Hi, we need a dual-shaft geared DC motor for our classroom robot kits. Kids bolt it to an upright chassis plate and push a wheel or crank onto either end, so one stock part has to serve left and right. We sell enough kits for 100,000 a year. Our contract manufacturer will build it with simple tools, so please, no adjusting at the bench. I'm aiming for $2.50 each ex works, lead included.

It runs on 6 V, turns at 250 rpm free, and may draw 3 W at most while delivering 0.03 N·m. Each shaft end carries half a kilo of robot. A knock can put 20 N across the shaft at a wheel hub, and kids lean on a wheel with about 10 N along the shaft. The gears must survive 0.25 N·m, roughly where our tyres slip. If someone jams a wheel with the power on, it has to protect itself and work again after switching off. The lead should take a 20 N tug. Use is indoors and dry, but I want no exposed gears and no grease on fingers.

What it has to fit: a row of four M4 bolts at 12.5 mm pitch, parallel to the ground with the bolts parallel to the axle. Our hubs have a 4 mm D-bore, 3.5 mm across the flat and 12 mm deep. Wheels are 65 mm and I want 12 mm of clearance under the motor. The controller takes a 2-pin XH plug, 2.5 mm pitch, about 50 mm behind the motor. Keep it within 90 mm long, 55 mm high with its mounting, 45 mm wide without the shaft, 80 mm from shaft tip to shaft tip, and 120 g.

---

**What a classroom robot does to the shaft**

Four loads matter. In normal running the output gives 0.03 N·m. When the tyres slip, two half-kilo loads on 65 mm wheels with a grip of 0.8 give 2 × 4.9 N × 0.8 × 32.5 mm = 0.25 N·m, which agrees with the brief. A knock puts 20 N across the shaft in the middle of a hub. A lean on a wheel puts 10 N along it.

The motor is a brushed 280 size, 23.8 mm across and 30.5 mm long, wound for 3.4 ohm and 5.2 mN·m per ampere. Fuse and lead bring the circuit to 3.8 ohm. At an assumed 0.25 A free it turns at (6 − 0.25 × 3.8) / 0.0052 = 971 rad/s, or 9,270 rpm. The gears must therefore reduce by about 37 to 1.

**Turning the drive through a right angle**

Laying the motor parallel to the output would allow spur gears throughout. But 7 mm of shaft, 30.5 mm of motor body, 5.1 mm of tags and two 2.2 mm walls make 47 mm, and the limit is 45 mm. The motor therefore lies lengthwise.

A worm could turn the corner and do the whole reduction. At about 40% efficiency it would need 0.64 A for 0.03 N·m, or 3.8 W. A crown gear and three spur stages at an estimated 70% need 0.25 + 0.03 / (37.1 × 0.7 × 0.0052) = 0.47 A, or 2.8 W. The crown wins.

**Four stages on two axes**

Separate axes in a row would add two centre distances, 26 mm, to an 80 mm case and break the 90 mm limit. Instead, all three spur meshes share 12.95 mm between centres and fold back and forth between the output shaft and one fixed 2 mm pin. The idler turns freely on the output shaft, and its long hub carries the drive past the motor's axis.

The teeth are 10 to 29, 16 to 36, 12 to 31 and 10 to 22, which makes 37.1 to 1. The module grows with torque: 0.5, 0.5, 0.6 and 0.8. At 0.25 N·m the last mesh carries 0.25 / 0.0088 = 28 N on a shared face of 4.25 mm. With a form factor of 0.35 that is 28 / (4.25 × 0.8 × 0.35) = 24 MPa, against about 40 MPa yield for moist nylon. Module 0.5 would give 38 MPa there.

**Teeth that a contract moulder can make**

Cut metal gears would carry more than these loads ask for, at a higher price. All five gears are injection moulded. Acetal and PA6 alternate along the train, so no material runs against itself. Each large gear is gated behind its running face, so the gate mark touches nothing. The motor pinion is pressed onto a knurled shaft. Its bore is 0.04 to 0.11 mm smaller than the 2.06 mm knurl.

**Holding the shaft and the output gear**

The shaft is C45 steel, 4 mm thick to suit the hubs and 69 mm long. A 12.5 mm flat at each end takes the 12 mm hub. The blank is cut and pointed on a header, then ground, grooved, milled, drilled and blackened.

It runs in two oiled bronze bushes, 4 × 8 × 4 mm. The knock acts 14 mm outside the nearer bush's middle and loads it with 20 × 42.5 / 28.5 = 30 N, or 1.9 MPa on its 4 × 4 mm. Ball bearings would add cost for nothing. The shaft is weakest at its cross hole, where the knock's bending reaches about 82 MPa. Even tripled for the notch, that stays below C45's yield of over 300 MPa. Half a kilo on each end bends the turning shaft with 4.9 × 14 = 69 N·mm, or 25 MPa there. Tripled, that is 75 MPa, against a fatigue limit of about 200 MPa.

A D-shaped bore in the output gear would put the torque on half a narrow flat, at about 50 MPa on average. A 1.5 × 10 mm spring pin through the shaft lies in a slot of the gear instead. Each exposed 3 mm of pin takes 0.25 / 0.007 = 36 N, about 8 MPa.

A push along the shaft goes through this pin and the gear to one bush, or through an E-clip and nylon washer to the other. At 10 N, with friction of 0.1 at 2.9 mm radius, it costs about 3 mN·m.

**A case split across the shaft**

Both ABS halves draw along the output shaft, as do the flange holes, so neither mould needs slides. The seam lies 1.5 mm off the middle, which puts the whole flange in the base. The motor sets the body's width: 23.8 mm of can, 0.35 mm of air, a 2.2 mm wall and a 0.8 mm sunken panel on each side make 30.5 mm.

Nothing is adjusted. Crush ribs in two pairs of cradles clamp the can, a saddle in the cover centres the motor's front boss, and a key enters one vent. The bushes press in between crush ribs. A 1.2 mm lip round the seam keeps the grease in. Four 2.2 × 18 mm tapping screws close the case.

The flange is 2.5 mm thick. Bent by the knock, it sees 20 × 28.75 = 575 N·mm, or 17 MPa across the bolt row. Doubled for the holes, that is 34 MPa, still below ABS's yield of about 40 MPa. A standing half kilo gives only 4 MPa, so creep stays small.

**A jammed wheel and a pulled lead**

A stalled motor draws 6 / 3.8 = 1.6 A and gives about 0.18 N·m, less than the teeth are sized for. A slipping clutch would add parts and still leave the motor heating if it didn't slip. A resettable fuse in the red wire trips at 1.3 A. It should cut a stall in about 20 s and reset once the supply is off.

The two wires run through a shrink sleeve to the XH plug. A TPU grommet on the sleeve is squeezed between the halves. Its narrow waist bites the lead, and its flange bears on the inside of the tail wall.

**Building and opening it**

Everything goes into the open base: bush, gear pin, output shaft with its pin and gear, washer, cluster gear, the wired motor and the lead. Washer, crown gear, idler, E-clip and the last washer follow. Teeth and bores are greased along the way, then the cover goes on with its bush. With the wheel on the cover's side taken off, removing four screws exposes the whole train again.

**Check against the brief**

- **Speed:** to be tested. The calculation gives 250 rpm free, but on an assumed current; if the test disagrees, the motor's winding must change. It falls to about 208 rpm at 0.03 N·m.
- **Power:** to be tested. The calculation gives 2.8 W at the estimated 70% efficiency; below about 62% it would pass 3 W.
- **Half a kilo on each end, and the 20 N knock:** met by calculation in shaft, bushes and flange. The bushes' seats in the ABS and the screwed joint between the halves are to be tested.
- **10 N along the shaft:** met by calculation, with a bush at the shaft's own speed taking it either way. At the wheel's lower rim it bends the flange with 10 × 57.5 = 575 N·mm, as much as the knock does, and the shaft with 325 N·mm, about 95 MPa at the cross hole. With the notch that is 285 MPa, against 340 MPa for normalised C45.
- **0.25 N·m:** to be tested. Root stresses are estimated at up to 30 MPa.
- **Jammed wheel:** to be tested at 6 V, and not met on a tired battery. At 4.8 V the stall is only 1.26 A, below the cold trip current, so the motor may go on heating. Before release the fuse must give way to one that cuts both stalls before anything overheats, yet in a warm case holds the 0.5 A that the 3 W limit allows. Both stalls and a long warm run at 0.5 A are to be tested with it. The model still has the old fuse, which trips at 1.3 A.
- **20 N tug:** to be tested. The estimate is 25 N at the loose end of the tolerances after warmth.
- **Covered gears and grease:** the gears are enclosed. Grease retention is to be tested, since the shaft has no seals.
- **Fits:** bolts met with four 4.3 mm holes at 12.5 mm pitch, hubs with a 4 mm shaft, 3.5 mm across the flat at each end. Ground clearance is met at 32.5 − 17.5 = 15 mm, for 12 mm asked. The plug is met too: it starts 62 mm behind the case, which leaves the lead some slack.
- **Size:** met at 80.5 mm long with the grommet (limit 90), 47.5 mm high (55), 40 mm over the collars (45) and 69 mm over the tips (80).
- **Mass:** met at 100 g (limit 120), of which the motor is 44 g.
- **One part for both sides, no adjustment:** met. Simple tools do: a hand press, crimping pliers, a soldering iron, hot air and a screwdriver.
- **$2.50:** not costed. Parts, moulds and labour must be priced at 100,000 a year before release. Moulded gears, plain bushes, moulds without slides and mostly standard bought parts serve it.

Some trade-offs remain. A lasting load much above about 0.55 A may trip the warm fuse, and its successor sooner. Reversing at full speed draws about 2.9 A for a moment, near the 3 A that the plug can carry continuously. A warm motor starts with less torque than a cold one.

design.py (build123d, millimetres) builds the pieces and their assembly, and ends with product, the parts list, where each made piece names the folder of its shop programs. Its other words: bodies: what moves as one, the first standing still; joins: how the copies of a body hold; joints: a tree, each at 0 in the pose drawn; flexible: thin and springy; couples: gears, screws, belts and cables; cables: drawn only; order: each copy with the way it comes from, and how far; show: about six seconds of the product at work; stands: false if it is held, hung or bolted down; mounted: what a wall, door or bench holds; carries: the load of its use; yearly: how many are made in a year; spec: the ratings, loads, sizes and flows of such a product; drives: what moves each axis; tools: tool points with their payload; tolerances: datums, sizes and fits that matter, by piece.

FILE: design.py
"""Enclosed dual-shaft gearmotor, 6 V, 250 rpm: a 280 motor, a resettable fuse, a crown stage and three spur stages in a two-piece case."""

from collections import namedtuple
from math import acos, cos, pi, radians, sin, tan

from build123d import *


# Case halves, shaft and gears are built with z along the output shaft, from the middle of the case.
# Case
case_length, case_height, case_width = 80, 35, 30.5
corner, face_corner, bevel, edge_radius = 3, 2.5, 4, 0.4
draft, rib_draft = 1.5, 0.6
wall = 2.2
seam_offset, seam_break, seam_step = 1.5, 0.1, 0.2
panel_rim, panel_depth, panel_corner, panel_slope, land_width = 1.6, 0.8, 2, 15, 16
ring_d, ring_height = 15, 1
collar_d, collar_end_z, collar_radius = 10, 20, 0.5
lead_in = 0.3
axis_height = case_height / 2
face_z = case_width / 2
floor_z = face_z - panel_depth - wall
lip_width, lip_height, lip_play = 1, 1.2, 0.1
rib_root, tie_drop, root_radius = 1.4, 2, 0.4
pocket_width, pocket_length, pocket_radius, pocket_depth = 13, 24, 2, 1

# Flange: clearance holes for M4 bolts
flange_x, flange_length, flange_height, flange_thickness, flange_corner = 38, 50, 12.5, 2.5, 3
flange_z = -0.75
bolt_d, bolt_pitch, bolt_count, bolt_height = 4.3, 12.5, 4, 7.5

# Case screws, 2.2 x 18 for plastics
screw_d, screw_length, screw_head_d = 2.2, 18, 4.2
screw_span_x, screw_span_y, screw_seat_z = 67, 18.6, 11.8
boss_d, pilot_d, screw_hole_d, counterbore_d, head_cup_d, head_cup_floor = 4.4, 1.8, 2.6, 4.5, 7, 1.5
screw_spots = [(case_length / 2 + i * screw_span_x / 2, j * screw_span_y / 2) for i in (-1, 1) for j in (-1, 1)]

# Output shaft; the ends take 4 mm D-bore hubs, 3.5 across the flat
output_x, shaft_d, shaft_exposed, shaft_chamfer = 17, 4, 14.5, 0.4
flat_across, flat_length, flat_angle = 3.5, 12.5, 40
shaft_turn = -90 - flat_angle
shaft_tip_z = collar_end_z + shaft_exposed
running_play, end_play = 0.12, 0.15
# A push on the shaft goes to a bush at the shaft's own speed: by drive pin and output gear one way, by E-clip and washer the other
shaft_washer = (4.3, 9, 0.8)  # bore, outside, thickness
drive_pin_d, drive_pin_length, drive_pin_wall, drive_pin_z, drive_pin_press = 1.5, 10, 0.3, 8.8, 0.04  # spring pin, ISO 8752
groove_d, groove_width, clip_d, clip_thickness, clip_mouth = 3.2, 0.65, 7, 0.6, 2.7  # E-clip, DIN 6799
thrust_z = floor_z - end_play
clip_z = shaft_washer[2] - thrust_z
groove_z = clip_z + (clip_thickness - groove_width) / 2

# Sintered bushes, ISO 2795
# The seat clears the largest bush, 8.04; only its ribs are crushed, which strains the ABS round it by 0.4%.
bush_bore, bush_d, bush_length, bush_seat_d, collar_bore = 4.03, 8, 4, 8.1, 4.6
crush, crush_rib_d, bush_ribs = 0.05, 0.8, 6

# Gear train, 29/10 x 36/16 x 31/12 x 22/10 = 37.1 to 1
# Acetal and nylon alternate, and the module grows with the torque. In the last two stages each root is one full round from flank to flank.
pressure_angle, backlash, centre_distance, crown_teeth = 20, 0.1, 12.95, 29
Form = namedtuple("Form", "module teeth shift addendum dedendum full_round", defaults=[False])
motor_form = Form(0.5, 10, 0.3, 1, 1.25)
crown_pinion_form, idler_wheel_form = Form(0.5, 16, 0.2, 1.05, 1.5), Form(0.5, 36, -0.25, 1.15, 1.4)
idler_pinion_form, cluster_wheel_form = Form(0.6, 12, 0.25, 1, 1.4, full_round=True), Form(0.6, 31, -0.15, 1.05, 1.3, full_round=True)
cluster_pinion_form, output_form = Form(0.8, 10, 0.3, 1, 1.3, full_round=True), Form(0.8, 22, -0.1, 1, 1.3, full_round=True)
pin_x = output_x + centre_distance
pin_d, pin_length, pin_boss_d, pin_boss_flare, pin_seat_d = 2, 26, 4.4, 15, 2.04
base_seat_depth, cover_seat_depth = 2.3, 2.6  # the blind seats have room for the longest pin that ISO 2338 allows
base_boss_z, cover_boss_z, pin_washer = 11.2, 10.5, (2.2, 5, 0.3)
wheel_face, web, rim, dish_slope = 2.8, 1.4, 1.5, 75
# Each gear is gated on a face or in a dimple that lies at least this far behind its running face, and outside what that face runs on.
gate_room, gate_d, gate_dimple_d = 0.6, 0.8, 1.4
pinion_gate_r, idler_gate_r, output_gate_r = 2.65, 3.9, 5
output_wheel_z, output_web_z, output_web, output_hub_d, output_bore, drive_slot_play = 6.8, 7.8, 2.9, 7.4, 3.98, 0.05
cluster_wheel_z, cluster_sleeve_d, crown_nose_d = 3.6, 3.8, 3.8
idler_wheel_z, idler_pinion_z, idler_hub_d, idler_nose_d, idler_relief_d, idler_bore_z = -8.3, 2.7, 8.7, 6.4, 4.5, -8.7
crown_d, crown_inner_d, crown_tip_z, crown_root_z, crown_disc, crown_hub_z, crown_play = 16.4, 14, -2.25, -3.3, 1.3, -2.8, 0.1
motor_pinion_length, motor_pinion_gap = 4.5, 0.3
motor_pinion_bore, motor_pinion_band = 1.95, 0.07  # the largest bore still bites on the rotor's knurl
shaft_washer_z = output_web_z - shaft_washer[2]

# Motor, 280 size, built with its shaft along +z from the front face
motor_x, motor_d, motor_length, can_wall, cap_thickness = 40.4, 23.8, 30.5, 0.8, 1.5
front_boss_d, front_boss, rear_boss_d, rear_boss = 6.15, 1.6, 8.5, 2
rotor_shaft_d, rotor_front, rotor_rear, motor_bush_d = 2, 7, 1.8, 4.6
rotor_play = 0.1
rotor_knurl_d, rotor_knurl_ribs = 2.06, 10  # a light straight knurl, which spares the pinion's thin hub
face_hole_d, face_hole_span = 2.3, 14
vent_from, vent_length, vent_width, key_length = 8.5, 10, 3, 8
tag_span, tag_length, tag_width, tag_thickness = 17.3, 5.1, 3.1, 0.3
magnet_bore, magnet_length, magnet_arc = 16.4, 17, 130
core_d, core_length, core_z, pole_count, pole_width, shoe_thickness, slot_width = 15.6, 14, -12.5, 3, 2.6, 1.2, 1.6
coil_build, coil_height = 1.5, 3.7
commutator_d, commutator_length, brush_z, brush_size, brush_height = 4.4, 5, -25.5, 2, 1.5
cradle_xs, cradle_play, cradle_rib_d, cradle_rib_angle, key_play = (46, 66), 0.2, 2, 45, 0.2
bulkhead_gap, saddle_play, saddle_past, saddle_mouth, tongue_play = 13, 0.05, 1.5, 15, 0.6
motor_end_x = motor_x + motor_length

# Lead
sleeve_d, sleeve_bore, wire_d, wire_bend = 3.5, 3, 1.4, 4.2
wire_pitch, wire_twist, wire_sag = 1.5, 40, (121, -2.9, 14.3)
grommet_d, grommet_proud = 4.8, 0.5
grommet_flange_d, grommet_flange, grommet_bore, grommet_flare, grommet_squeeze = 7.4, 1.5, 3.45, 0.6, 0.5
grommet_waist_d, grommet_waist_z = 2.9, wall - lead_in  # a waist within the tail wall bites into the lead
sleeve_entry = 2
lead_y = -seam_offset
sleeve_start = (case_length - sleeve_entry, lead_y, axis_height)
sleeve_points = [(3, 0, 0), (10, 0.3, -0.1), (18, 0.4, -0.4), (26, 0.1, -0.9), (33.5, -0.5, -1.6)]
plug_x, plug_y, plug_size, plug_pitch = 142, -6, (7.8, 7.3, 4.1), 2.5  # JST XH housing
capacitor_x, capacitor_rise, capacitor_size, capacitor_lead_d, capacitor_solder_z = 3.6, 4.6, (2.4, 4, 3.2), 0.5, 1.2
fuse_x, fuse_drop, fuse_d, fuse_thickness, fuse_pitch, fuse_lead_d, splice_y = 3.5, 5.6, 6, 2.4, 2.5, 0.5, 5.2
solder_x = sleeve_start[0] - wire_bend


def turned(points):
    """A solid of revolution about z from (radius, z) corners."""
    with BuildPart() as solid:
        with BuildSketch(Plane.XZ):
            with BuildLine():
                Polyline(*points, close=True)
            make_face()
        revolve(axis=Axis.Z)
    return solid.part


def taper(length):
    """What the draft of a rib, boss or core pin comes to over this length."""
    return length * tan(radians(rib_draft))


def bore(d, z0, z1, mouth=0.2):
    """A parallel through bore with a lead-in at both ends."""
    r = d / 2
    return turned([(0, z0), (r + mouth, z0), (r, z0 + mouth), (r, z1 - mouth), (r + mouth, z1), (0, z1)])


def cored_hole(d, depth, mouth):
    """A drafted hole up from z = 0, with a lead-in."""
    return turned([(0, 0), (d / 2 + mouth, 0), (d / 2, mouth), (d / 2 - taper(depth), depth), (0, depth)])


def outline(z, inset, clip):
    """The case's eight-sided outline at height z."""
    with BuildSketch(Plane.XY.offset(z)) as section:
        with Locations((case_length / 2, 0)):
            Rectangle(case_length - 2 * inset, case_height - 2 * inset)
        chamfer(section.vertices(), clip)
    return section.sketch


def inner_corner(inset):
    return corner - 2 * inset * tan(radians(22.5))


def lean(seam, z):
    return (z - seam) * tan(radians(draft))


def faceted(*sections):
    """The flat-sided solid through these outlines, each (z, inset, clip)."""
    with BuildPart() as solid:
        ConvexPolyhedron([tuple(v) for section in sections for v in outline(*section).vertices()])
    return solid.part


def skin(seam):
    """A solid case half, from its seam to its broad face."""
    shoulder = face_z - bevel
    inset = lean(seam, shoulder)
    with BuildPart() as solid:
        add(faceted((seam, 0, corner), (shoulder, inset, corner), (face_z, inset + bevel, face_corner)))
        fillet(solid.edges().filter_by_position(Axis.Z, seam + seam_break, 2 * face_z), edge_radius)
    return solid.part


def room(seam, thickness=wall, top=floor_z):
    """The hollow of a case half behind a wall of that thickness."""
    shoulder = face_z - bevel - thickness * tan(radians(22.5))
    inset, clip = thickness + lean(seam, shoulder), inner_corner(thickness)
    return faceted((seam, thickness, clip), (shoulder, inset, clip), (top, inset + top - shoulder, clip))


def ribs_and_bosses(seam, pin_boss_z):
    """Motor cradles, bulkhead, screw bosses with their ties, and the gear pin's boss."""
    root_z = floor_z + lead_in
    with BuildPart() as ribs:
        with BuildSketch(Plane.XY.offset(root_z)):
            with Locations(*[(x, 0) for x in (*cradle_xs, motor_x - rib_root / 2)]):
                Rectangle(rib_root, case_height)
        extrude(amount=seam - root_z, taper=rib_draft)
        # The cradles take the motor's can, and clamp it on two crush ribs each as the case is screwed shut
        with BuildSketch(Plane.YZ.offset(motor_x + rib_root)):
            Circle(motor_d / 2 + cradle_play / 2)
            Rectangle(motor_d + cradle_play, motor_d, align=(Align.CENTER, Align.MAX))
            with PolarLocations((motor_d + cradle_rib_d) / 2 - crush, 2, 90 - cradle_rib_angle, 4 * cradle_rib_angle):
                Circle(cradle_rib_d / 2, mode=Mode.SUBTRACT)
        extrude(amount=motor_length, mode=Mode.SUBTRACT)
        for x, y in screw_spots:
            with Locations((x, y, seam)):
                Cone(boss_d / 2, boss_d / 2 + taper(root_z - seam), root_z - seam, align=(Align.CENTER, Align.CENTER, Align.MIN))
            end_x = 0 if x < case_length / 2 else case_length
            with BuildSketch(Plane.XY.offset(root_z)):
                with Locations(((x + end_x) / 2, y)):
                    Rectangle(abs(x - end_x), rib_root)
            extrude(amount=seam + tie_drop - root_z, taper=rib_draft)
        with Locations((pin_x, 0, pin_boss_z)):
            Cone(pin_boss_d / 2, pin_boss_d / 2 + (root_z - pin_boss_z) * tan(radians(pin_boss_flare)), root_z - pin_boss_z, align=(Align.CENTER, Align.CENTER, Align.MIN))
        add(room(seam, wall / 2, root_z), mode=Mode.INTERSECT)
    return ribs.part


def lead_notch(seam):
    """The round seat of the grommet in the tail wall."""
    with BuildPart() as notch:
        with BuildSketch(Plane.YZ.offset(case_length - 2 * wall)):
            with Locations((0, seam)):
                Circle((grommet_d - grommet_squeeze) / 2)
                Rectangle(grommet_d - grommet_squeeze, wall, align=(Align.CENTER, Align.MAX))
        extrude(amount=3 * wall)
    return notch.part


def bush_seat():
    """The room for a bush between its crush ribs, with a lead-in."""
    mouth_z, crest_r = floor_z + pocket_depth, bush_d / 2 - crush
    with BuildPart() as seat:
        with BuildSketch(Plane.XY.offset(mouth_z)):
            Circle(bush_seat_d / 2)
            with PolarLocations(crest_r + crush_rib_d / 2, bush_ribs):
                Circle(crush_rib_d / 2, mode=Mode.SUBTRACT)
        extrude(amount=bush_length - pocket_depth)
        with Locations((0, 0, mouth_z)):
            Cone(crest_r + lead_in, crest_r - lead_in, 2 * lead_in, align=(Align.CENTER, Align.CENTER, Align.MIN))
    return seat.part


def case_half(seam, pin_boss_z, pin_seat_depth):
    """What base and cover have in common."""
    with BuildPart() as half:
        add(skin(seam))
        # A fine step marks the seam
        with BuildSketch(Plane.XY.offset(seam)):
            add(outline(0, -wall, corner))
            add(outline(0, seam_step, inner_corner(seam_step)), mode=Mode.SUBTRACT)
        extrude(amount=seam_break, mode=Mode.SUBTRACT)
        add(room(seam), mode=Mode.SUBTRACT)
        add(ribs_and_bosses(seam, pin_boss_z))
        # Sunken panels on both sides of the land that carries the shaft
        with BuildSketch(Plane.XY.offset(face_z)):
            add(outline(0, lean(seam, face_z - bevel) + bevel + panel_rim, panel_corner))
            with Locations((output_x, 0)):
                Rectangle(land_width, case_height, mode=Mode.SUBTRACT)
        extrude(amount=-panel_depth, taper=panel_slope, mode=Mode.SUBTRACT)
        fillet(half.edges().filter_by_position(Axis.Z, face_z - panel_depth - 0.01, face_z - panel_depth + 0.01), edge_radius)
        # Ring and collar round the shaft
        with Locations((output_x, 0, face_z)):
            Cylinder(ring_d / 2, ring_height, align=(Align.CENTER, Align.CENTER, Align.MIN))
        fillet(half.edges().sort_by(Axis.Z)[-1], edge_radius)
        with Locations((output_x, 0, face_z)):
            Cone(collar_d / 2 + taper(collar_end_z - face_z), collar_d / 2, collar_end_z - face_z, align=(Align.CENTER, Align.CENTER, Align.MIN))
        fillet(half.edges().sort_by(Axis.Z)[-1], collar_radius)
        fillet(half.edges().filter_by_position(Axis.Z, face_z + ring_height - 0.01, face_z + ring_height + 0.01).sort_by(SortBy.RADIUS)[0], root_radius)
        # A pocket keeps the land's wall even; the bush stands proud in it and takes the thrust
        with BuildSketch(Plane.XY.offset(floor_z)):
            with Locations((output_x, 0)):
                RectangleRounded(pocket_width, pocket_length, pocket_radius)
        extrude(amount=pocket_depth, mode=Mode.SUBTRACT)
        with Locations((output_x, 0)):
            add(bore(collar_bore, floor_z, collar_end_z, 0.1), mode=Mode.SUBTRACT)
            add(bush_seat(), mode=Mode.SUBTRACT)
        # Blind seat of the gear pin
        with Locations(Plane((pin_x, 0, pin_boss_z), z_dir=(0, 0, -1))):
            CounterSinkHole(pin_seat_d / 2, pin_seat_d / 2 + lead_in, pin_seat_depth, 90)
    return half.part


def flange_outline():
    """The flange with its clipped corners; its root reaches into the wall."""
    with BuildSketch(Plane.XY.offset(flange_z)) as plate:
        with Locations((flange_x, -axis_height - flange_height)):
            Rectangle(flange_length, flange_height + wall / 2, align=(Align.CENTER, Align.MIN))
        chamfer(plate.vertices().group_by(Axis.Y)[0], flange_corner)
    return plate.sketch


def make_base():
    seam = -seam_offset
    with BuildPart() as flange:
        extrude(flange_outline(), amount=flange_thickness)
        fillet(flange.edges().filter_by_position(Axis.Y, -case_height, -axis_height), edge_radius)
        with Locations((flange_x, -axis_height - bolt_height)):
            with GridLocations(bolt_pitch, 0, bolt_count, 1):
                Hole(bolt_d / 2, 2 * flange_thickness)
    with BuildPart() as base:
        add(case_half(seam, base_boss_z, base_seat_depth))
        add(flange.part)
        # The bulkhead is open in the middle for the cluster gear
        with BuildSketch(Plane.YZ.offset(motor_x + rib_root)):
            with Locations((0, seam)):
                Trapezoid(bulkhead_gap, floor_z - seam, 90 - draft, align=(Align.CENTER, Align.MIN))
        extrude(amount=-3 * rib_root, mode=Mode.SUBTRACT)
        # Crush ribs on the tail bosses push the motor against two beads on the bulkhead
        r = crush_rib_d / 2
        bead = turned([(0, seam), (r / 4, seam), (r, seam + 2 * crush_rib_d), (r, floor_z + lead_in), (0, floor_z + lead_in)])
        with Locations(*[(x, side * screw_span_y / 2) for x in (motor_x - r, motor_end_x - crush + r) for side in (-1, 1)]):
            add(bead)
        # Lip that locates the cover and keeps the grease in
        with BuildPart() as lip:
            extrude(outline(seam, wall - lip_width, inner_corner(wall - lip_width)), amount=-lip_height)
            chamfer(lip.edges().group_by(Axis.Z)[0], lead_in)
            extrude(outline(seam, wall, inner_corner(wall)), amount=-lip_height, mode=Mode.SUBTRACT)
        add(lead_notch(seam), mode=Mode.SUBTRACT)
        # Key that enters the motor's vent
        with Locations((motor_x + vent_from + vent_length / 2, 0, floor_z)):
            Box(key_length, vent_width - key_play, floor_z - motor_d / 2 + can_wall, align=(Align.CENTER, Align.CENTER, Align.MAX))
        # Pilot holes of the screws
        with Locations(*[(x, y, seam) for x, y in screw_spots]):
            add(cored_hole(pilot_d, floor_z - seam, lead_in), mode=Mode.SUBTRACT)
    return base.part


def make_cover():
    seam = seam_offset
    with BuildPart() as cover:
        add(case_half(seam, cover_boss_z, cover_seat_depth))
        # The bulkhead reaches into the base's gap, and its saddle pilots the motor's front boss
        with BuildSketch(Plane.XY.offset(seam)):
            with Locations((motor_x - rib_root / 2, 0)):
                Rectangle(rib_root - 2 * taper(floor_z + lead_in - seam), bulkhead_gap - tongue_play)
        extrude(amount=-seam - saddle_past, taper=rib_draft)
        saddle_d = front_boss_d + saddle_play
        with BuildSketch(Plane.YZ.offset(motor_x)):
            Circle(saddle_d / 2)
            with Locations((0, -saddle_past)):
                Trapezoid(saddle_d + 2 * saddle_past * tan(radians(saddle_mouth)), saddle_past, 90 - saddle_mouth, align=(Align.CENTER, Align.MIN))
        extrude(amount=-rib_root, mode=Mode.SUBTRACT)
        # Rebate for the base's lip
        with BuildPart(mode=Mode.SUBTRACT):
            step = wall - lip_width - lip_play
            extrude(outline(seam, step, inner_corner(step)), amount=lip_height + 2 * lip_play)
            extrude(outline(seam, wall + 2 * lip_play, inner_corner(wall)), amount=lip_height + 2 * lip_play, mode=Mode.SUBTRACT)
        add(lead_notch(seam), mode=Mode.SUBTRACT)
        # Cups that sink the screw heads
        with BuildPart():
            with Locations(*[(x, y, screw_seat_z - head_cup_floor) for x, y in screw_spots]):
                Cone(head_cup_d / 2, head_cup_d / 2 + lean(0, bevel), bevel, align=(Align.CENTER, Align.CENTER, Align.MIN))
            add(room(seam, wall / 2, floor_z + lead_in), mode=Mode.INTERSECT)
        with Locations(*[(x, y, seam) for x, y in screw_spots]):
            add(cored_hole(screw_hole_d, screw_seat_z - seam, 0.1), mode=Mode.SUBTRACT)
        with Locations(*[(x, y, screw_seat_z) for x, y in screw_spots]):
            Cone(counterbore_d / 2, counterbore_d / 2 + lean(0, bevel), bevel, align=(Align.CENTER, Align.CENTER, Align.MIN), mode=Mode.SUBTRACT)
    return cover.part


def make_output_shaft():
    with BuildPart() as shaft:
        Cylinder(shaft_d / 2, 2 * shaft_tip_z)
        chamfer(shaft.edges().filter_by(GeomType.CIRCLE), shaft_chamfer)
        # Groove of the E-clip and hole of the drive pin
        with Locations((0, 0, groove_z)):
            add(washer(groove_d, 2 * shaft_d, groove_width), mode=Mode.SUBTRACT)
        with Locations(Plane((shaft_d / 2, 0, drive_pin_z), z_dir=(1, 0, 0))):
            CounterSinkHole(drive_pin_d / 2, drive_pin_d / 2 + lead_in, 2 * shaft_d, 90)
        with Locations(*[(flat_across - shaft_d / 2, 0, side * (shaft_tip_z - flat_length / 2)) for side in (-1, 1)]):
            Box(shaft_d, shaft_d, flat_length, align=(Align.MIN, Align.CENTER, Align.CENTER), mode=Mode.SUBTRACT)
    return shaft.part


def involute(angle):
    return tan(angle) - angle


def half_tooth(form, radius):
    """Half the angle that a tooth spans at this radius, backlash taken off."""
    module, teeth, shift = form[:3]
    alpha, pitch_r = radians(pressure_angle), module * teeth / 2
    thickness = module * (pi / 2 + 2 * shift * tan(alpha)) - backlash / 2
    return thickness / (2 * pitch_r) + involute(alpha) - involute(acos(min(1, pitch_r * cos(alpha) / radius)))


def root_of(form):
    return form.module * (form.teeth / 2 - form.dedendum + form.shift)


def spur(form, z, phase=0.0):
    """Involute teeth with rounded roots at height z; phase 0 puts a tooth on +x, 0.5 a gap."""
    teeth = form.teeth
    tip_r, root_r = form.module * (teeth / 2 + form.addendum + form.shift), root_of(form)
    half_gap = pi / teeth - half_tooth(form, root_r)
    foot_r = root_r * cos(half_gap) / (1 - sin(half_gap)) if form.full_round else root_r + form.module / 4
    radii = [foot_r + (tip_r - foot_r) * k / 5 for k in range(6)]
    with BuildSketch(Plane.XY.offset(z)) as wheel:
        with BuildLine():
            for n in range(teeth):
                def at(r, turn):
                    angle = 2 * pi * (n + phase) / teeth + turn
                    return r * cos(angle), r * sin(angle)
                rising = [at(r, -half_tooth(form, r)) for r in radii]
                falling = [at(r, half_tooth(form, r)) for r in reversed(radii)]
                Spline(*rising)
                ThreePointArc(rising[-1], at(tip_r, 0), falling[0])
                Spline(*falling)
                ThreePointArc(falling[-1], at(root_r, pi / teeth), at(foot_r, 2 * pi / teeth - half_tooth(form, foot_r)))
        make_face()
    return wheel.sketch


def spur_wheel(form, z, face, hub_d, web_z, web_thickness, phase):
    """A wheel, dished on both sides to its web."""
    width = root_of(form) - rim - hub_d / 2
    with BuildPart() as wheel:
        extrude(spur(form, z, phase), amount=face)
        for side_z, depth, turn in ((z, web_z - z, 0), (z + face, z + face - web_z - web_thickness, 180)):
            with BuildSketch(Plane.XZ) as dish:
                with Locations(Location(((hub_d + width) / 2, side_z), turn)):
                    Trapezoid(width, depth, dish_slope, align=(Align.CENTER, Align.MIN))
                fillet(dish.vertices().group_by(Axis.Y)[0 if turn else -1], root_radius)
            revolve(axis=Axis.Z, mode=Mode.SUBTRACT)
    return wheel.part


def make_output_gear():
    slot_width = drive_pin_d + drive_slot_play
    with BuildPart() as gear:
        add(spur_wheel(output_form, output_wheel_z, thrust_z - gate_room - output_wheel_z, output_hub_d, output_web_z, output_web, 0.5))
        # The hub stands on one side only; on the other the washer lies on the web
        with Locations((0, 0, output_web_z)):
            Cylinder(shaft_washer[1] / 2, wall, align=(Align.CENTER, Align.CENTER, Align.MAX), mode=Mode.SUBTRACT)
            Cylinder(output_hub_d / 2, thrust_z - output_web_z, align=(Align.CENTER, Align.CENTER, Align.MIN))
        add(bore(output_bore, output_web_z, thrust_z, lead_in), mode=Mode.SUBTRACT)
        # The drive pin lies in this slot: its walls take the torque, and its floor a push on the shaft
        with BuildSketch(Plane.YZ.rotated((0, 0, shaft_turn))):
            with Locations((0, drive_pin_z + (drive_pin_d + drive_pin_press - slot_width) / 2)):
                Circle(slot_width / 2)
                Rectangle(slot_width, slot_width, align=(Align.CENTER, Align.MAX))
        extrude(amount=(drive_pin_length + lead_in) / 2, both=True, mode=Mode.SUBTRACT)
    return gear.part


def make_cluster_gear():
    top_z, bottom_z, web_z = base_boss_z - end_play, crown_hub_z + pin_washer[2] + end_play, cluster_wheel_z + (wheel_face - web) / 2
    with BuildPart() as gear:
        add(spur_wheel(cluster_wheel_form, cluster_wheel_z, wheel_face, pin_washer[1], web_z, web, 0))
        extrude(spur(cluster_pinion_form, web_z), amount=top_z - web_z)
        # The sleeve spans the motor's axis and keeps the crown gear at its distance
        with Locations((0, 0, bottom_z)):
            Cone(cluster_sleeve_d / 2 - taper(cluster_wheel_z - bottom_z), cluster_sleeve_d / 2, cluster_wheel_z - bottom_z, align=(Align.CENTER, Align.CENTER, Align.MIN))
        add(bore(pin_d + running_play, bottom_z, top_z, 0.1), mode=Mode.SUBTRACT)
        with Locations((pinion_gate_r, 0, top_z)):
            Hole(gate_dimple_d / 2, gate_room)
    return gear.part


def make_idler_pinion():
    """Wheel and pinion in one moulding, free on the output shaft between a washer and the E-clip."""
    top_z, bottom_z = shaft_washer_z - end_play, clip_z + clip_thickness + end_play
    gate_z, back_z = bottom_z + gate_room, idler_wheel_z + wheel_face
    # The long hub carries the drive past the crown gear to the other side of the motor's axis
    hub_r = idler_hub_d / 2 + taper(idler_pinion_z - back_z)
    with BuildPart() as pinion:
        add(spur_wheel(idler_wheel_form, idler_wheel_z, wheel_face, 2 * hub_r, idler_wheel_z + (wheel_face - web) / 2, web, 0.5))
        add(turned([(0, bottom_z), (idler_nose_d / 2, bottom_z), (idler_nose_d / 2, gate_z), (hub_r - taper(idler_wheel_z - gate_z), gate_z), (hub_r, idler_wheel_z),
                    (hub_r, back_z), (idler_hub_d / 2, idler_pinion_z), (0, idler_pinion_z)]))
        extrude(spur(idler_pinion_form, idler_pinion_z), amount=top_z - idler_pinion_z)
        # The bore is parallel under both sets of teeth, and relieved in the nose
        add(bore(shaft_d + running_play, idler_bore_z, top_z, 0.1), mode=Mode.SUBTRACT)
        with Locations((0, 0, bottom_z)):
            add(cored_hole(idler_relief_d, idler_bore_z - bottom_z, 0.1), mode=Mode.SUBTRACT)
    return pinion.part


def crown_gap(radius):
    """The gap between two crown teeth at this radius: that of the rack on which the motor pinion rolls there."""
    rolling_r = radius * motor_form.teeth / crown_teeth
    slope = tan(acos(motor_form.module * motor_form.teeth / 2 * cos(radians(pressure_angle)) / rolling_r))
    half = rolling_r * half_tooth(motor_form, rolling_r) + backlash / 2
    top, bottom = [(half + (z + rolling_r) * slope, z) for z in (crown_tip_z, crown_root_z)]
    with BuildSketch(Plane.YZ.offset(radius)) as gap:
        Polygon((-bottom[0], bottom[1]), bottom, top, (-top[0], top[1]), align=None)
    return gap.sketch


def make_crown_gear():
    back_z, bottom_z, hub_r = crown_root_z - crown_disc, crown_play - cover_boss_z, pin_washer[1] / 2
    with BuildPart() as gap:
        loft([crown_gap(r) for r in (crown_inner_d / 2 - 0.05, (crown_inner_d + crown_d) / 4, crown_d / 2 + 0.05)])
    with BuildPart() as gear:
        add(turned([(0, back_z), (crown_d / 2, back_z), (crown_d / 2, crown_tip_z), (crown_inner_d / 2, crown_tip_z), (crown_inner_d / 2, crown_root_z),
                    (hub_r, crown_root_z), (hub_r, crown_hub_z), (0, crown_hub_z)]))
        with PolarLocations(0, crown_teeth):
            add(gap.part, mode=Mode.SUBTRACT)
        extrude(spur(crown_pinion_form, bottom_z + gate_room), amount=back_z - bottom_z - gate_room)
        # Only this nose runs on the cover's boss
        with Locations((0, 0, bottom_z)):
            Cylinder(crown_nose_d / 2, gate_room, align=(Align.CENTER, Align.CENTER, Align.MIN))
        add(bore(pin_d + running_play, bottom_z, crown_hub_z, 0.1), mode=Mode.SUBTRACT)
    return gear.part


def make_motor_pinion():
    with BuildPart() as pinion:
        extrude(spur(motor_form, 0), amount=motor_pinion_length)
        add(bore(motor_pinion_bore, 0, motor_pinion_length), mode=Mode.SUBTRACT)
    return pinion.part


def make_grommet():
    """Strain relief, threaded onto the sleeve: the halves squeeze its waist into the lead, and its flange takes a pull to the tail wall."""
    r, end_z = grommet_bore / 2, wall + grommet_proud
    return turned([(r + grommet_flare, -grommet_flange), (grommet_flange_d / 2, -grommet_flange), (grommet_flange_d / 2, 0), (grommet_d / 2, 0),
                   (grommet_d / 2, end_z), (r, end_z), (grommet_waist_d / 2, grommet_waist_z), (grommet_waist_d / 2, lead_in), (r, 0)])


def make_motor_can():
    end_z = cap_thickness - motor_length
    with BuildPart() as can:
        Cylinder(motor_d / 2, -end_z, align=(Align.CENTER, Align.CENTER, Align.MAX))
        fillet(can.edges().sort_by(Axis.Z)[-1], 1)
        Cylinder(front_boss_d / 2, front_boss, align=(Align.CENTER, Align.CENTER, Align.MIN))
        with Locations((0, 0, -can_wall)):
            Cylinder(motor_d / 2 - can_wall, motor_length, align=(Align.CENTER, Align.CENTER, Align.MAX), mode=Mode.SUBTRACT)
        Hole(motor_bush_d / 2, 2 * front_boss)
        with GridLocations(face_hole_span, 0, 2, 1):
            Hole(face_hole_d / 2, 2 * can_wall)
        with Locations((0, 0, -vent_from)):
            Box(motor_d + 1, vent_width, vent_length, align=(Align.CENTER, Align.CENTER, Align.MAX), mode=Mode.SUBTRACT)
    return can.part


def make_motor_magnet():
    with BuildPart() as magnet:
        with BuildSketch(Plane.XZ):
            with Locations((magnet_bore / 2, core_z)):
                Rectangle((motor_d - magnet_bore) / 2 - can_wall, magnet_length, align=(Align.MIN, Align.CENTER))
        revolve(axis=Axis.Z, revolution_arc=magnet_arc)
    return magnet.part


def make_motor_cap():
    inner_z, r = cap_thickness - motor_length, motor_d / 2
    with BuildPart() as cap:
        add(turned([(motor_bush_d / 2, inner_z), (r - can_wall - 1, inner_z), (r - can_wall - 1, inner_z + 2), (r - can_wall, inner_z + 2), (r - can_wall, inner_z), (r, inner_z),
                    (r, -motor_length), (rear_boss_d / 2, -motor_length), (rear_boss_d / 2, -motor_length - rear_boss), (motor_bush_d / 2, -motor_length - rear_boss)]))
        with Locations((0, 0, -motor_length)):
            with GridLocations(tag_span, 0, 2, 1):
                Box(tag_thickness, tag_width, 2 * cap_thickness, mode=Mode.SUBTRACT)
    return cap.part


def make_motor_bush():
    with BuildPart() as bush:
        Cylinder(motor_bush_d / 2, front_boss + can_wall, align=(Align.CENTER, Align.CENTER, Align.MIN))
        Hole(rotor_shaft_d / 2 + 0.02)
    return bush.part


def make_motor_brush():
    """Solder tag, spring leaf and brush block."""
    tag_x, leaf_y = tag_span / 2, commutator_d / 2 + brush_height
    with BuildPart() as brush:
        with Locations((tag_x, 0, -motor_length - tag_length)):
            Box(tag_thickness, tag_width, motor_length + tag_length + brush_z + brush_size / 2, align=(Align.CENTER, Align.CENTER, Align.MIN))
        with BuildSketch(Plane.XY.offset(brush_z)):
            Polygon((tag_x - tag_thickness / 2, tag_width / 2), (tag_x + tag_thickness / 2, tag_width / 2), (tag_x + tag_thickness / 2, leaf_y + tag_thickness),
                    (-brush_size / 2, leaf_y + tag_thickness), (-brush_size / 2, commutator_d / 2), (brush_size / 2, commutator_d / 2), (brush_size / 2, leaf_y), (tag_x - tag_thickness / 2, leaf_y), align=None)
        extrude(amount=brush_size / 2, both=True)
    return brush.part


def make_motor_rotor():
    """Shaft and three-pole core."""
    with BuildPart() as rotor:
        with BuildSketch(Plane.XY.offset(core_z)):
            Circle(core_d / 2)
            Circle(core_d / 2 - shoe_thickness, mode=Mode.SUBTRACT)
            with PolarLocations(core_d / 2, pole_count, 180 / pole_count):
                Rectangle(3 * shoe_thickness, slot_width, mode=Mode.SUBTRACT)
            with PolarLocations(0, pole_count):
                Rectangle((core_d - shoe_thickness) / 2, pole_width, align=(Align.MIN, Align.CENTER))
            Circle(commutator_d / 2)
        extrude(amount=core_length / 2, both=True)
        with Locations((0, 0, rotor_front)):
            Cylinder(rotor_shaft_d / 2, rotor_front + motor_length + rotor_rear, align=(Align.CENTER, Align.CENTER, Align.MAX))
        # Straight knurl under the pinion
        with BuildSketch(Plane.XY.offset(front_boss + motor_pinion_gap + lead_in)):
            with PolarLocations(rotor_knurl_d / 2, rotor_knurl_ribs):
                Circle(0.15, align=(Align.MAX, Align.CENTER))
        extrude(amount=motor_pinion_length - 2 * lead_in)
        # Thrust collar behind the front bush
        with Locations((0, 0, -can_wall - rotor_play)):
            Cylinder(motor_bush_d / 2 - 0.5, 1, align=(Align.CENTER, Align.CENTER, Align.MAX))
    return rotor.part


def make_motor_coil():
    with BuildPart() as coil:
        with BuildSketch(Plane.YZ.offset(commutator_d / 2)):
            with Locations((0, core_z)):
                RectangleRounded(pole_width + 2 * coil_build, core_length + 2 * coil_build, coil_build)
                Rectangle(pole_width, core_length, mode=Mode.SUBTRACT)
        extrude(amount=coil_height)
    return coil.part


def make_motor_commutator():
    with BuildPart() as commutator:
        with BuildSketch(Plane.XY.offset(cap_thickness - motor_length + rotor_play)):
            Circle(commutator_d / 2)
            Circle(rotor_shaft_d / 2, mode=Mode.SUBTRACT)
            with PolarLocations(commutator_d / 2, pole_count):
                Rectangle(1, 0.3, mode=Mode.SUBTRACT)
        extrude(amount=commutator_length)
    return commutator.part


def make_capacitor():
    """Dipped ceramic capacitor; its leads end on the inner faces of the motor's tags."""
    reach = (tag_span - tag_thickness) / 2
    with BuildPart() as capacitor:
        with Locations((0, 0, capacitor_rise)):
            Box(*capacitor_size)
        fillet(capacitor.edges(), 0.9)
        for side in (-1, 1):
            with BuildLine() as lead:
                FilletPolyline((0, 0, capacitor_rise), (0, side * reach / 2, capacitor_rise), (0, side * reach * 3 / 4, capacitor_solder_z), (0, side * reach, capacitor_solder_z), radius=1)
            with BuildSketch(Plane((0, 0, capacitor_rise), z_dir=(0, side, 0))):
                Circle(capacitor_lead_d / 2)
            sweep(path=lead.line)
    return capacitor.part


def make_fuse():
    """Dipped PTC disc under the motor's rear boss; one lead lies across the plus tag, the other rises to the red wire."""
    reach, x = (tag_span - tag_thickness - fuse_lead_d) / 2, fuse_pitch / 2
    to_tag = [(x, 0, -fuse_drop), (x, reach, -fuse_drop), (x, reach, tag_width / 2)]
    to_wire = [(-x, 0, -fuse_drop), (-x, splice_y, -fuse_drop), (solder_x - motor_end_x - fuse_x, splice_y, fuse_lead_d)]
    with BuildPart() as fuse:
        with Locations((0, 0, -fuse_drop)):
            Cylinder(fuse_d / 2, fuse_thickness)
        fillet(fuse.edges().filter_by(GeomType.CIRCLE), 0.7)
        for points in (to_tag, to_wire):
            with BuildLine() as lead:
                FilletPolyline(*points, radius=0.8)
            with BuildSketch(Plane(points[0], z_dir=(0, 1, 0))):
                Circle(fuse_lead_d / 2)
            sweep(path=lead.line)
    return fuse.part


def sleeve_path():
    with BuildLine() as path:
        Line((0, 0, 0), sleeve_points[0])
        Spline(*sleeve_points, tangents=[(1, 0, 0), (1, -0.09, -0.1)])
    return path.wire()


def make_sleeve():
    with BuildPart() as sleeve:
        with BuildSketch(Plane.YZ):
            Circle(sleeve_d / 2)
            Circle(sleeve_bore / 2, mode=Mode.SUBTRACT)
        sweep(path=sleeve_path())
    return sleeve.part


def make_plug():
    length, width, height = plug_size
    with BuildPart() as plug:
        Box(length, width, height, align=(Align.MIN, Align.CENTER, Align.MIN))
        with Locations((0, 0, height)):
            with GridLocations(0, 2 * plug_pitch, 1, 2):
                Box(length - 1, 0.8, 0.7, align=(Align.MIN, Align.CENTER, Align.MIN))
        for x, size in ((0, wire_d + 0.4), (length, 1)):
            with Locations((x, 0, height / 2)):
                with GridLocations(0, plug_pitch, 1, 2):
                    Box(4, size, size, mode=Mode.SUBTRACT)
    return plug.part


def make_gear_pin():
    with BuildPart() as pin:
        Cylinder(pin_d / 2, pin_length, align=(Align.CENTER, Align.CENTER, Align.MIN))
        chamfer(pin.edges().filter_by(GeomType.CIRCLE), 0.2)
    return pin.part


def washer(hole_d, outer_d, thickness):
    with BuildPart() as ring:
        Cylinder(outer_d / 2, thickness, align=(Align.CENTER, Align.CENTER, Align.MIN))
        Hole(hole_d / 2)
    return ring.part


def make_bush():
    with BuildPart() as bush:
        add(washer(bush_bore, bush_d, bush_length))
        chamfer(bush.edges().filter_by(GeomType.CIRCLE), 0.2)
    return bush.part


def make_shaft_washer():
    return washer(*shaft_washer)


def make_pin_washer():
    return washer(*pin_washer)


def make_drive_pin():
    d = drive_pin_d + drive_pin_press
    with BuildPart() as pin:
        Cylinder(d / 2, drive_pin_length)
        chamfer(pin.edges().filter_by(GeomType.CIRCLE), 0.15)
        Hole(d / 2 - drive_pin_wall)
        Box(d, 0.1, drive_pin_length, align=(Align.MIN, Align.CENTER, Align.CENTER), mode=Mode.SUBTRACT)
    return pin.part


def make_clip():
    with BuildPart() as clip:
        add(washer(groove_d, clip_d, clip_thickness))
        Box(clip_d, clip_mouth, clip_thickness, align=(Align.MIN, Align.CENTER, Align.MIN), mode=Mode.SUBTRACT)
    return clip.part


def make_screw():
    r, head_r = screw_d / 2, screw_head_d / 2
    with BuildPart() as screw:
        add(turned([(0, -screw_length), (0.2, -screw_length), (r, 0.8 * screw_d - screw_length), (r, 0), (head_r, 0), (head_r, 1.05), (1.4, 1.8), (0, 1.8)]))
        with BuildSketch(Plane.XY.offset(1.8)):
            Rectangle(2.2, 0.5)
            Rectangle(0.5, 2.2)
        extrude(amount=-1, mode=Mode.SUBTRACT)
    return screw.part


def wire(side, start_y, finish):
    """From its solder joint through grommet and sleeve to the plug; side 1 is the plus wire."""
    path, steps = sleeve_path(), 8
    apart = [Vector(0, side * wire_pitch / 2, 0).rotate(Axis.X, wire_twist * k / steps) for k in range(steps + 1)]
    points = [["frame", [solder_x, start_y, axis_height], [0, -side, 0]],
              ["frame", [solder_x, lead_y + side * (wire_pitch / 2 + wire_bend), axis_height], [0, -side, 0]]]
    points += [["frame", list(Vector(sleeve_start) + path @ (k / steps) + apart[k]), list(path % (k / steps))] for k in range(steps + 1)]
    points += [["frame", list(Vector(wire_sag) + apart[-1]), [1, -0.15, -0.3]],
               ["frame", [plug_x + 2, plug_y + side * plug_pitch / 2, plug_size[2] / 2], [1, 0, 0]]]
    return {"d": wire_d, "finish": finish, "through": points}

on_base = Location((0, 0, axis_height), (-90, 0, 0))
on_cover = Location((0, 0, axis_height), (90, 0, 0))
on_output, on_pin = on_base * Pos(output_x, 0, 0), on_base * Pos(pin_x, 0, 0)
on_shaft = on_output * Rot(0, 0, shaft_turn)
on_motor = Plane((motor_x, 0, axis_height), x_dir=(0, 1, 0), z_dir=(-1, 0, 0)).location

if __name__ == "__main__":
    screw, bush, magnet, motor_bush, brush, coil = make_screw(), make_bush(), make_motor_magnet(), make_motor_bush(), make_motor_brush(), make_motor_coil()
    nylon_washer = make_shaft_washer()
    assembly = Compound(children=[
        on_base * make_base(),  # Base-1
        on_cover * make_cover(),  # Cover-1
        *[half * Pos(output_x, 0, floor_z) * bush for half in (on_base, on_cover)],  # Bush
        on_shaft * make_output_shaft(),  # Output shaft-1
        on_shaft * Pos(0, 0, drive_pin_z) * Rot(0, 90, 0) * make_drive_pin(),  # Drive pin-1
        on_output * make_output_gear(),  # Output gear-1
        *[on_output * Pos(0, 0, z) * nylon_washer for z in (shaft_washer_z, -thrust_z)],  # Shaft washer
        on_output * make_idler_pinion(),  # Idler pinion-1
        on_output * Pos(0, 0, clip_z) * make_clip(),  # E-clip-1
        on_pin * Pos(0, 0, base_boss_z + base_seat_depth - pin_length) * make_gear_pin(),  # Gear pin-1
        on_pin * make_cluster_gear(),  # Cluster gear-1
        on_pin * Pos(0, 0, crown_hub_z) * make_pin_washer(),  # Pin washer-1
        on_pin * make_crown_gear(),  # Crown gear-1
        on_motor * Pos(0, 0, front_boss + motor_pinion_gap) * make_motor_pinion(),  # Motor pinion-1
        on_motor * make_motor_can(),  # Motor can-1
        *[on_motor * Rot(0, 0, turn - magnet_arc / 2) * magnet for turn in (90, 270)],  # Motor magnet
        on_motor * make_motor_cap(),  # Motor end cap-1
        *[on_motor * Pos(0, 0, z) * motor_bush for z in (-can_wall, cap_thickness - motor_length - front_boss - can_wall)],  # Motor bush
        *[on_motor * Rot(0, 0, turn) * brush for turn in (0, 180)],  # Motor brush
        *[on_motor * Rot(0, 0, 360 * n / pole_count) * coil for n in range(pole_count)],  # Motor coil
        on_motor * make_motor_commutator(),  # Motor commutator-1
        on_motor * make_motor_rotor(),  # Motor rotor-1
        Location((motor_end_x + capacitor_x, 0, axis_height)) * make_capacitor(),  # Capacitor-1
        Location((motor_end_x + fuse_x, 0, axis_height)) * make_fuse(),  # PTC fuse-1
        Location((case_length - wall, lead_y, axis_height), (0, 90, 0)) * make_grommet(),  # Grommet-1
        Location(sleeve_start) * make_sleeve(),  # Sleeve-1
        Location((plug_x, plug_y, 0)) * make_plug(),  # Plug-1
        *[on_cover * Pos(x, y, screw_seat_z) * screw for x, y in screw_spots],  # Screw
    ])

motor_name = "DC motor 280, brushed, 6 V 2 W, 10000 rpm, 3.4 ohm, with 2 x 7 knurled shaft"
motor_stator = ["Motor can-1", "Motor magnet-1", "Motor magnet-2", "Motor end cap-1", "Motor bush-1", "Motor bush-2", "Motor brush-1", "Motor brush-2"]
motor_armature = ["Motor rotor-1", "Motor coil-1", "Motor coil-2", "Motor coil-3", "Motor commutator-1"]
open_side = [0, -1, 0]
drive_pin_way = list(Plane(on_shaft).x_dir)
hub_y = shaft_tip_z - flat_length / 2

product = {
    "name": "Dual-shaft gearmotor, 6 V, 250 rpm",
    "yearly": 100000,
    "pieces": {
        "Base": {"folder": "base", "material": "ABS", "finish": "#26272b plastic"},
        "Cover": {"folder": "cover", "material": "ABS", "finish": "#26272b plastic"},
        "Output shaft": {"folder": "output_shaft", "material": "steel C45", "finish": "blackened steel"},
        "Output gear": {"folder": "output_gear", "material": "acetal (POM)", "finish": "white plastic"},
        "Cluster gear": {"folder": "cluster_gear", "material": "PA6", "finish": "#e6dcc0 plastic"},
        "Idler pinion": {"folder": "idler_pinion", "material": "acetal (POM)", "finish": "white plastic"},
        "Crown gear": {"folder": "crown_gear", "material": "PA6", "finish": "#e6dcc0 plastic"},
        "Motor pinion": {"folder": "motor_pinion", "material": "acetal (POM)", "finish": "white plastic"},
        "Grommet": {"folder": "grommet", "material": "TPU", "finish": "black rubber"},
        "Bush": {"bought": f"oiled sintered bronze bush ISO 2795 {shaft_d} x {bush_d} x {bush_length}", "material": "sintered bronze", "finish": "bronze", "grams": 1},
        "Drive pin": {"bought": f"spring pin ISO 8752 {drive_pin_d} x {drive_pin_length}", "material": "spring steel", "finish": "blackened steel", "grams": 0.1},
        "E-clip": {"bought": f"DIN6799 {groove_d}"},
        "Gear pin": {"bought": f"ISO2338 {pin_d}x{pin_length}"},
        "Shaft washer": {"bought": "NYLON M4"},
        "Pin washer": {"bought": "ISO7089 M2"},
        "Screw": {"bought": f"TAPPING {screw_d}x{screw_length}"},
        "Motor can": {"bought": motor_name, "material": "steel DC01", "finish": "zinc steel", "grams": 15.1},
        "Motor magnet": {"bought": motor_name, "material": "ferrite", "finish": "#3a3a3c paint", "grams": 5.2},
        "Motor end cap": {"bought": motor_name, "material": "PA6", "finish": "#d9cf9f plastic", "grams": 1},
        "Motor bush": {"bought": motor_name, "material": "sintered bronze", "finish": "bronze", "grams": 0.2},
        "Motor brush": {"bought": motor_name, "material": "phosphor bronze", "finish": "brass", "grams": 0.2},
        "Motor rotor": {"bought": motor_name, "material": "electrical steel M400-50A", "finish": "steel", "grams": 11.4},
        "Motor coil": {"bought": motor_name, "material": "copper", "finish": "copper", "grams": 1.7},
        "Motor commutator": {"bought": motor_name, "material": "copper", "finish": "copper", "grams": 0.4},
        "Capacitor": {"bought": "ceramic capacitor 100 nF 50 V", "material": "ceramic", "finish": "#d39a2c plastic", "grams": 0.2},
        "PTC fuse": {"bought": "resettable PTC fuse 16 V, holds 0.75 A, trips at 1.3 A, 0.3 ohm", "material": "epoxy", "finish": "#e0c030 plastic", "grams": 0.2},
        "Sleeve": {"bought": "adhesive-lined heat-shrink sleeving 3 x 0.25", "material": "PVC", "finish": "#26272b plastic", "flexible": True, "grams": 0.1},
        "Plug": {"bought": "plug JST XH 2-pin 3 A with crimp contacts", "material": "PA6", "finish": "white plastic", "grams": 0.3},
    },
    "tolerances": {"Motor pinion": {"features": [{"at": [0, 0, motor_pinion_length / 2], "size": [0, motor_pinion_band]}]}},
    # The three washers float between their neighbours; the two on the shaft are listed with the output
    "bodies": {
        "frame": ["Base-1", "Cover-1"],
        "output": ["Output shaft-1", "Drive pin-1", "Output gear-1", "E-clip-1", "Shaft washer-1", "Shaft washer-2"],
        "cluster": ["Cluster gear-1"],
        "idler": ["Idler pinion-1"],
        "crown": ["Crown gear-1"],
        "rotor": [*motor_armature, "Motor pinion-1"],
    },
    "joins": [
        ["Bush-1", "Base-1", "press"],
        ["Bush-2", "Cover-1", "press"],
        ["Drive pin-1", "Output shaft-1", "press"],
        ["Output gear-1", "Output shaft-1", "press"],  # 0.02 tight, only to centre it
        ["Motor pinion-1", "Motor rotor-1", "press"],
        ["Capacitor-1", "Motor brush-1", "solder"],
        ["Capacitor-1", "Motor brush-2", "solder"],
        ["PTC fuse-1", "Motor brush-1", "solder"],
        ["Grommet-1", "Sleeve-1", "press"],
        ["Grommet-1", "Cover-1", "clamp"],  # squeezed between cover and base
    ],
    "joints": [
        {"name": "output", "type": "hinge", "on": "frame", "moves": "output", "at": [output_x, 0, axis_height], "axis": [0, 1, 0]},
        {"name": "cluster", "type": "hinge", "on": "frame", "moves": "cluster", "at": [pin_x, cluster_wheel_z, axis_height], "axis": [0, 1, 0]},
        {"name": "idler", "type": "hinge", "on": "frame", "moves": "idler", "at": [output_x, 0, axis_height], "axis": [0, 1, 0]},
        {"name": "crown", "type": "hinge", "on": "frame", "moves": "crown", "at": [pin_x, crown_root_z, axis_height], "axis": [0, 1, 0]},
        {"name": "rotor", "type": "hinge", "on": "frame", "moves": "rotor", "at": [motor_x, 0, axis_height], "axis": [1, 0, 0]},
    ],
    "couples": [
        {"follows": "cluster", "drive": "output", "ratio": -output_form.teeth / cluster_pinion_form.teeth, "between": ["Cluster gear-1", "Output gear-1"]},
        {"follows": "idler", "drive": "cluster", "ratio": -cluster_wheel_form.teeth / idler_pinion_form.teeth, "between": ["Idler pinion-1", "Cluster gear-1"]},
        {"follows": "crown", "drive": "idler", "ratio": -idler_wheel_form.teeth / crown_pinion_form.teeth, "between": ["Crown gear-1", "Idler pinion-1"]},
        {"follows": "rotor", "drive": "crown", "ratio": crown_teeth / motor_form.teeth, "between": ["Motor pinion-1", "Crown gear-1"]},
    ],
    # The winding gives 5.2 mN m an ampere; with fuse and lead the circuit has 3.8 ohm
    # Free, at 0.25 A, the rotor runs at 9270 rpm and the output at 250. Through 37.1 to 1 at 70%: 0.034 N m at 0.5 A, and 0.18 N m stalled at 1.6 A.
    "drives": [{"joint": "output", "by": ["Motor can-1", "Motor rotor-1"], "rated": 0.03, "peak": 0.17, "speed": 1500, "brake": False}],
    "tools": [{"on": "Output shaft-1", "at": [output_x, side * hub_y, axis_height], "payload_kg": 0.5} for side in (-1, 1)],
    # One rail: 6 V from the host robot's H-bridge, 0.25 A free, 0.5 A loaded, 1.6 A at the start or stalled, 2.9 A for a moment if reversed at full speed; cutting it stops the drive.
    # Plug pin 1 (3 A), red thin-wall 22 AWG wire, PTC fuse, plus tag, brush, coils, brush, minus tag, black wire, plug pin 2; 100 nF across the tags.
    # The fuse cuts a stall in about 20 s, and a lasting overload sooner as the case warms; it resets once the supply is off.
    # No brake, encoder, sensor or board.
    "cables": [wire(1, splice_y, "#c8372d plastic"), wire(-1, (tag_thickness - tag_span) / 2, "black plastic")],
    "order": [
        {"put": ["Base-1"]},
        {"put": ["Bush-1"], "from": open_side, "travel": 25},
        {"put": ["Gear pin-1"], "from": open_side, "travel": 30},
        {"group": "output", "steps": [
            {"put": ["Output shaft-1"]},
            {"put": ["Drive pin-1"], "from": drive_pin_way, "travel": 10},
            {"put": ["Output gear-1"], "from": [0, 1, 0], "travel": 30}]},
        {"put": ["@output"], "from": open_side, "travel": 50},
        {"put": ["Shaft washer-1"], "from": open_side, "travel": 45},
        {"put": ["Cluster gear-1"], "from": open_side, "travel": 50},
        {"group": "motor", "steps": [
            {"put": [*motor_stator, *motor_armature]},
            {"put": ["Motor pinion-1"], "from": [-1, 0, 0], "travel": 10},
            {"put": ["Capacitor-1"], "from": [0, 0, 1], "travel": 15},
            {"put": ["PTC fuse-1"], "from": [0, 0, -1], "travel": 15}]},
        {"put": ["@motor"], "from": open_side, "travel": 50},
        # The sleeve is shrunk onto the wires, and these are crimped into the plug and soldered to fuse and tag before the motor goes in
        {"group": "lead", "steps": [{"put": ["Sleeve-1"]}, {"put": ["Grommet-1"], "from": [-1, 0, 0], "travel": 10}]},
        {"put": ["@lead"], "from": open_side, "travel": 40},
        {"put": ["Plug-1"], "from": [1, 0, 0], "travel": 15},
        {"put": ["Pin washer-1"], "from": open_side, "travel": 35},
        {"put": ["Crown gear-1"], "from": open_side, "travel": 35},
        {"put": ["Idler pinion-1"], "from": open_side, "travel": 45},
        {"put": ["E-clip-1"], "from": [-1, 0, 0], "travel": 25},
        {"put": ["Shaft washer-2"], "from": open_side, "travel": 30},
        {"group": "cover", "steps": [{"put": ["Cover-1"]}, {"put": ["Bush-2"], "from": [0, 1, 0], "travel": 25}]},
        # Teeth and bores are greased before the case is shut
        {"put": ["@cover"], "from": open_side, "travel": 40},
        {"put": [f"Screw-{n + 1}" for n in range(len(screw_spots))], "from": open_side, "travel": 40},
    ],
    "show": [{"move": {"output": 720}, "seconds": 3, "steady": True}, {"move": {"output": 0}, "seconds": 3, "steady": True}],
    "stands": False,
    "mounted": ["Base-1"],
    "carries": [{"on": ["Output shaft-1"], "newtons": 10, "way": [0, 0, 1]}],
    "spec": {"size": [None, 2 * shaft_tip_z, case_height + flange_height], "grams": 100, "mates": [["Base-1", f"holes {bolt_pitch}"]], "volts": 6, "watts": 3,
             "loads": [{"joint": "output", "newton_metres": 0.25}, {"on": "Output shaft-1", "newtons": 20, "way": [0, 0, 1], "at": [output_x, hub_y, axis_height]}]},
}
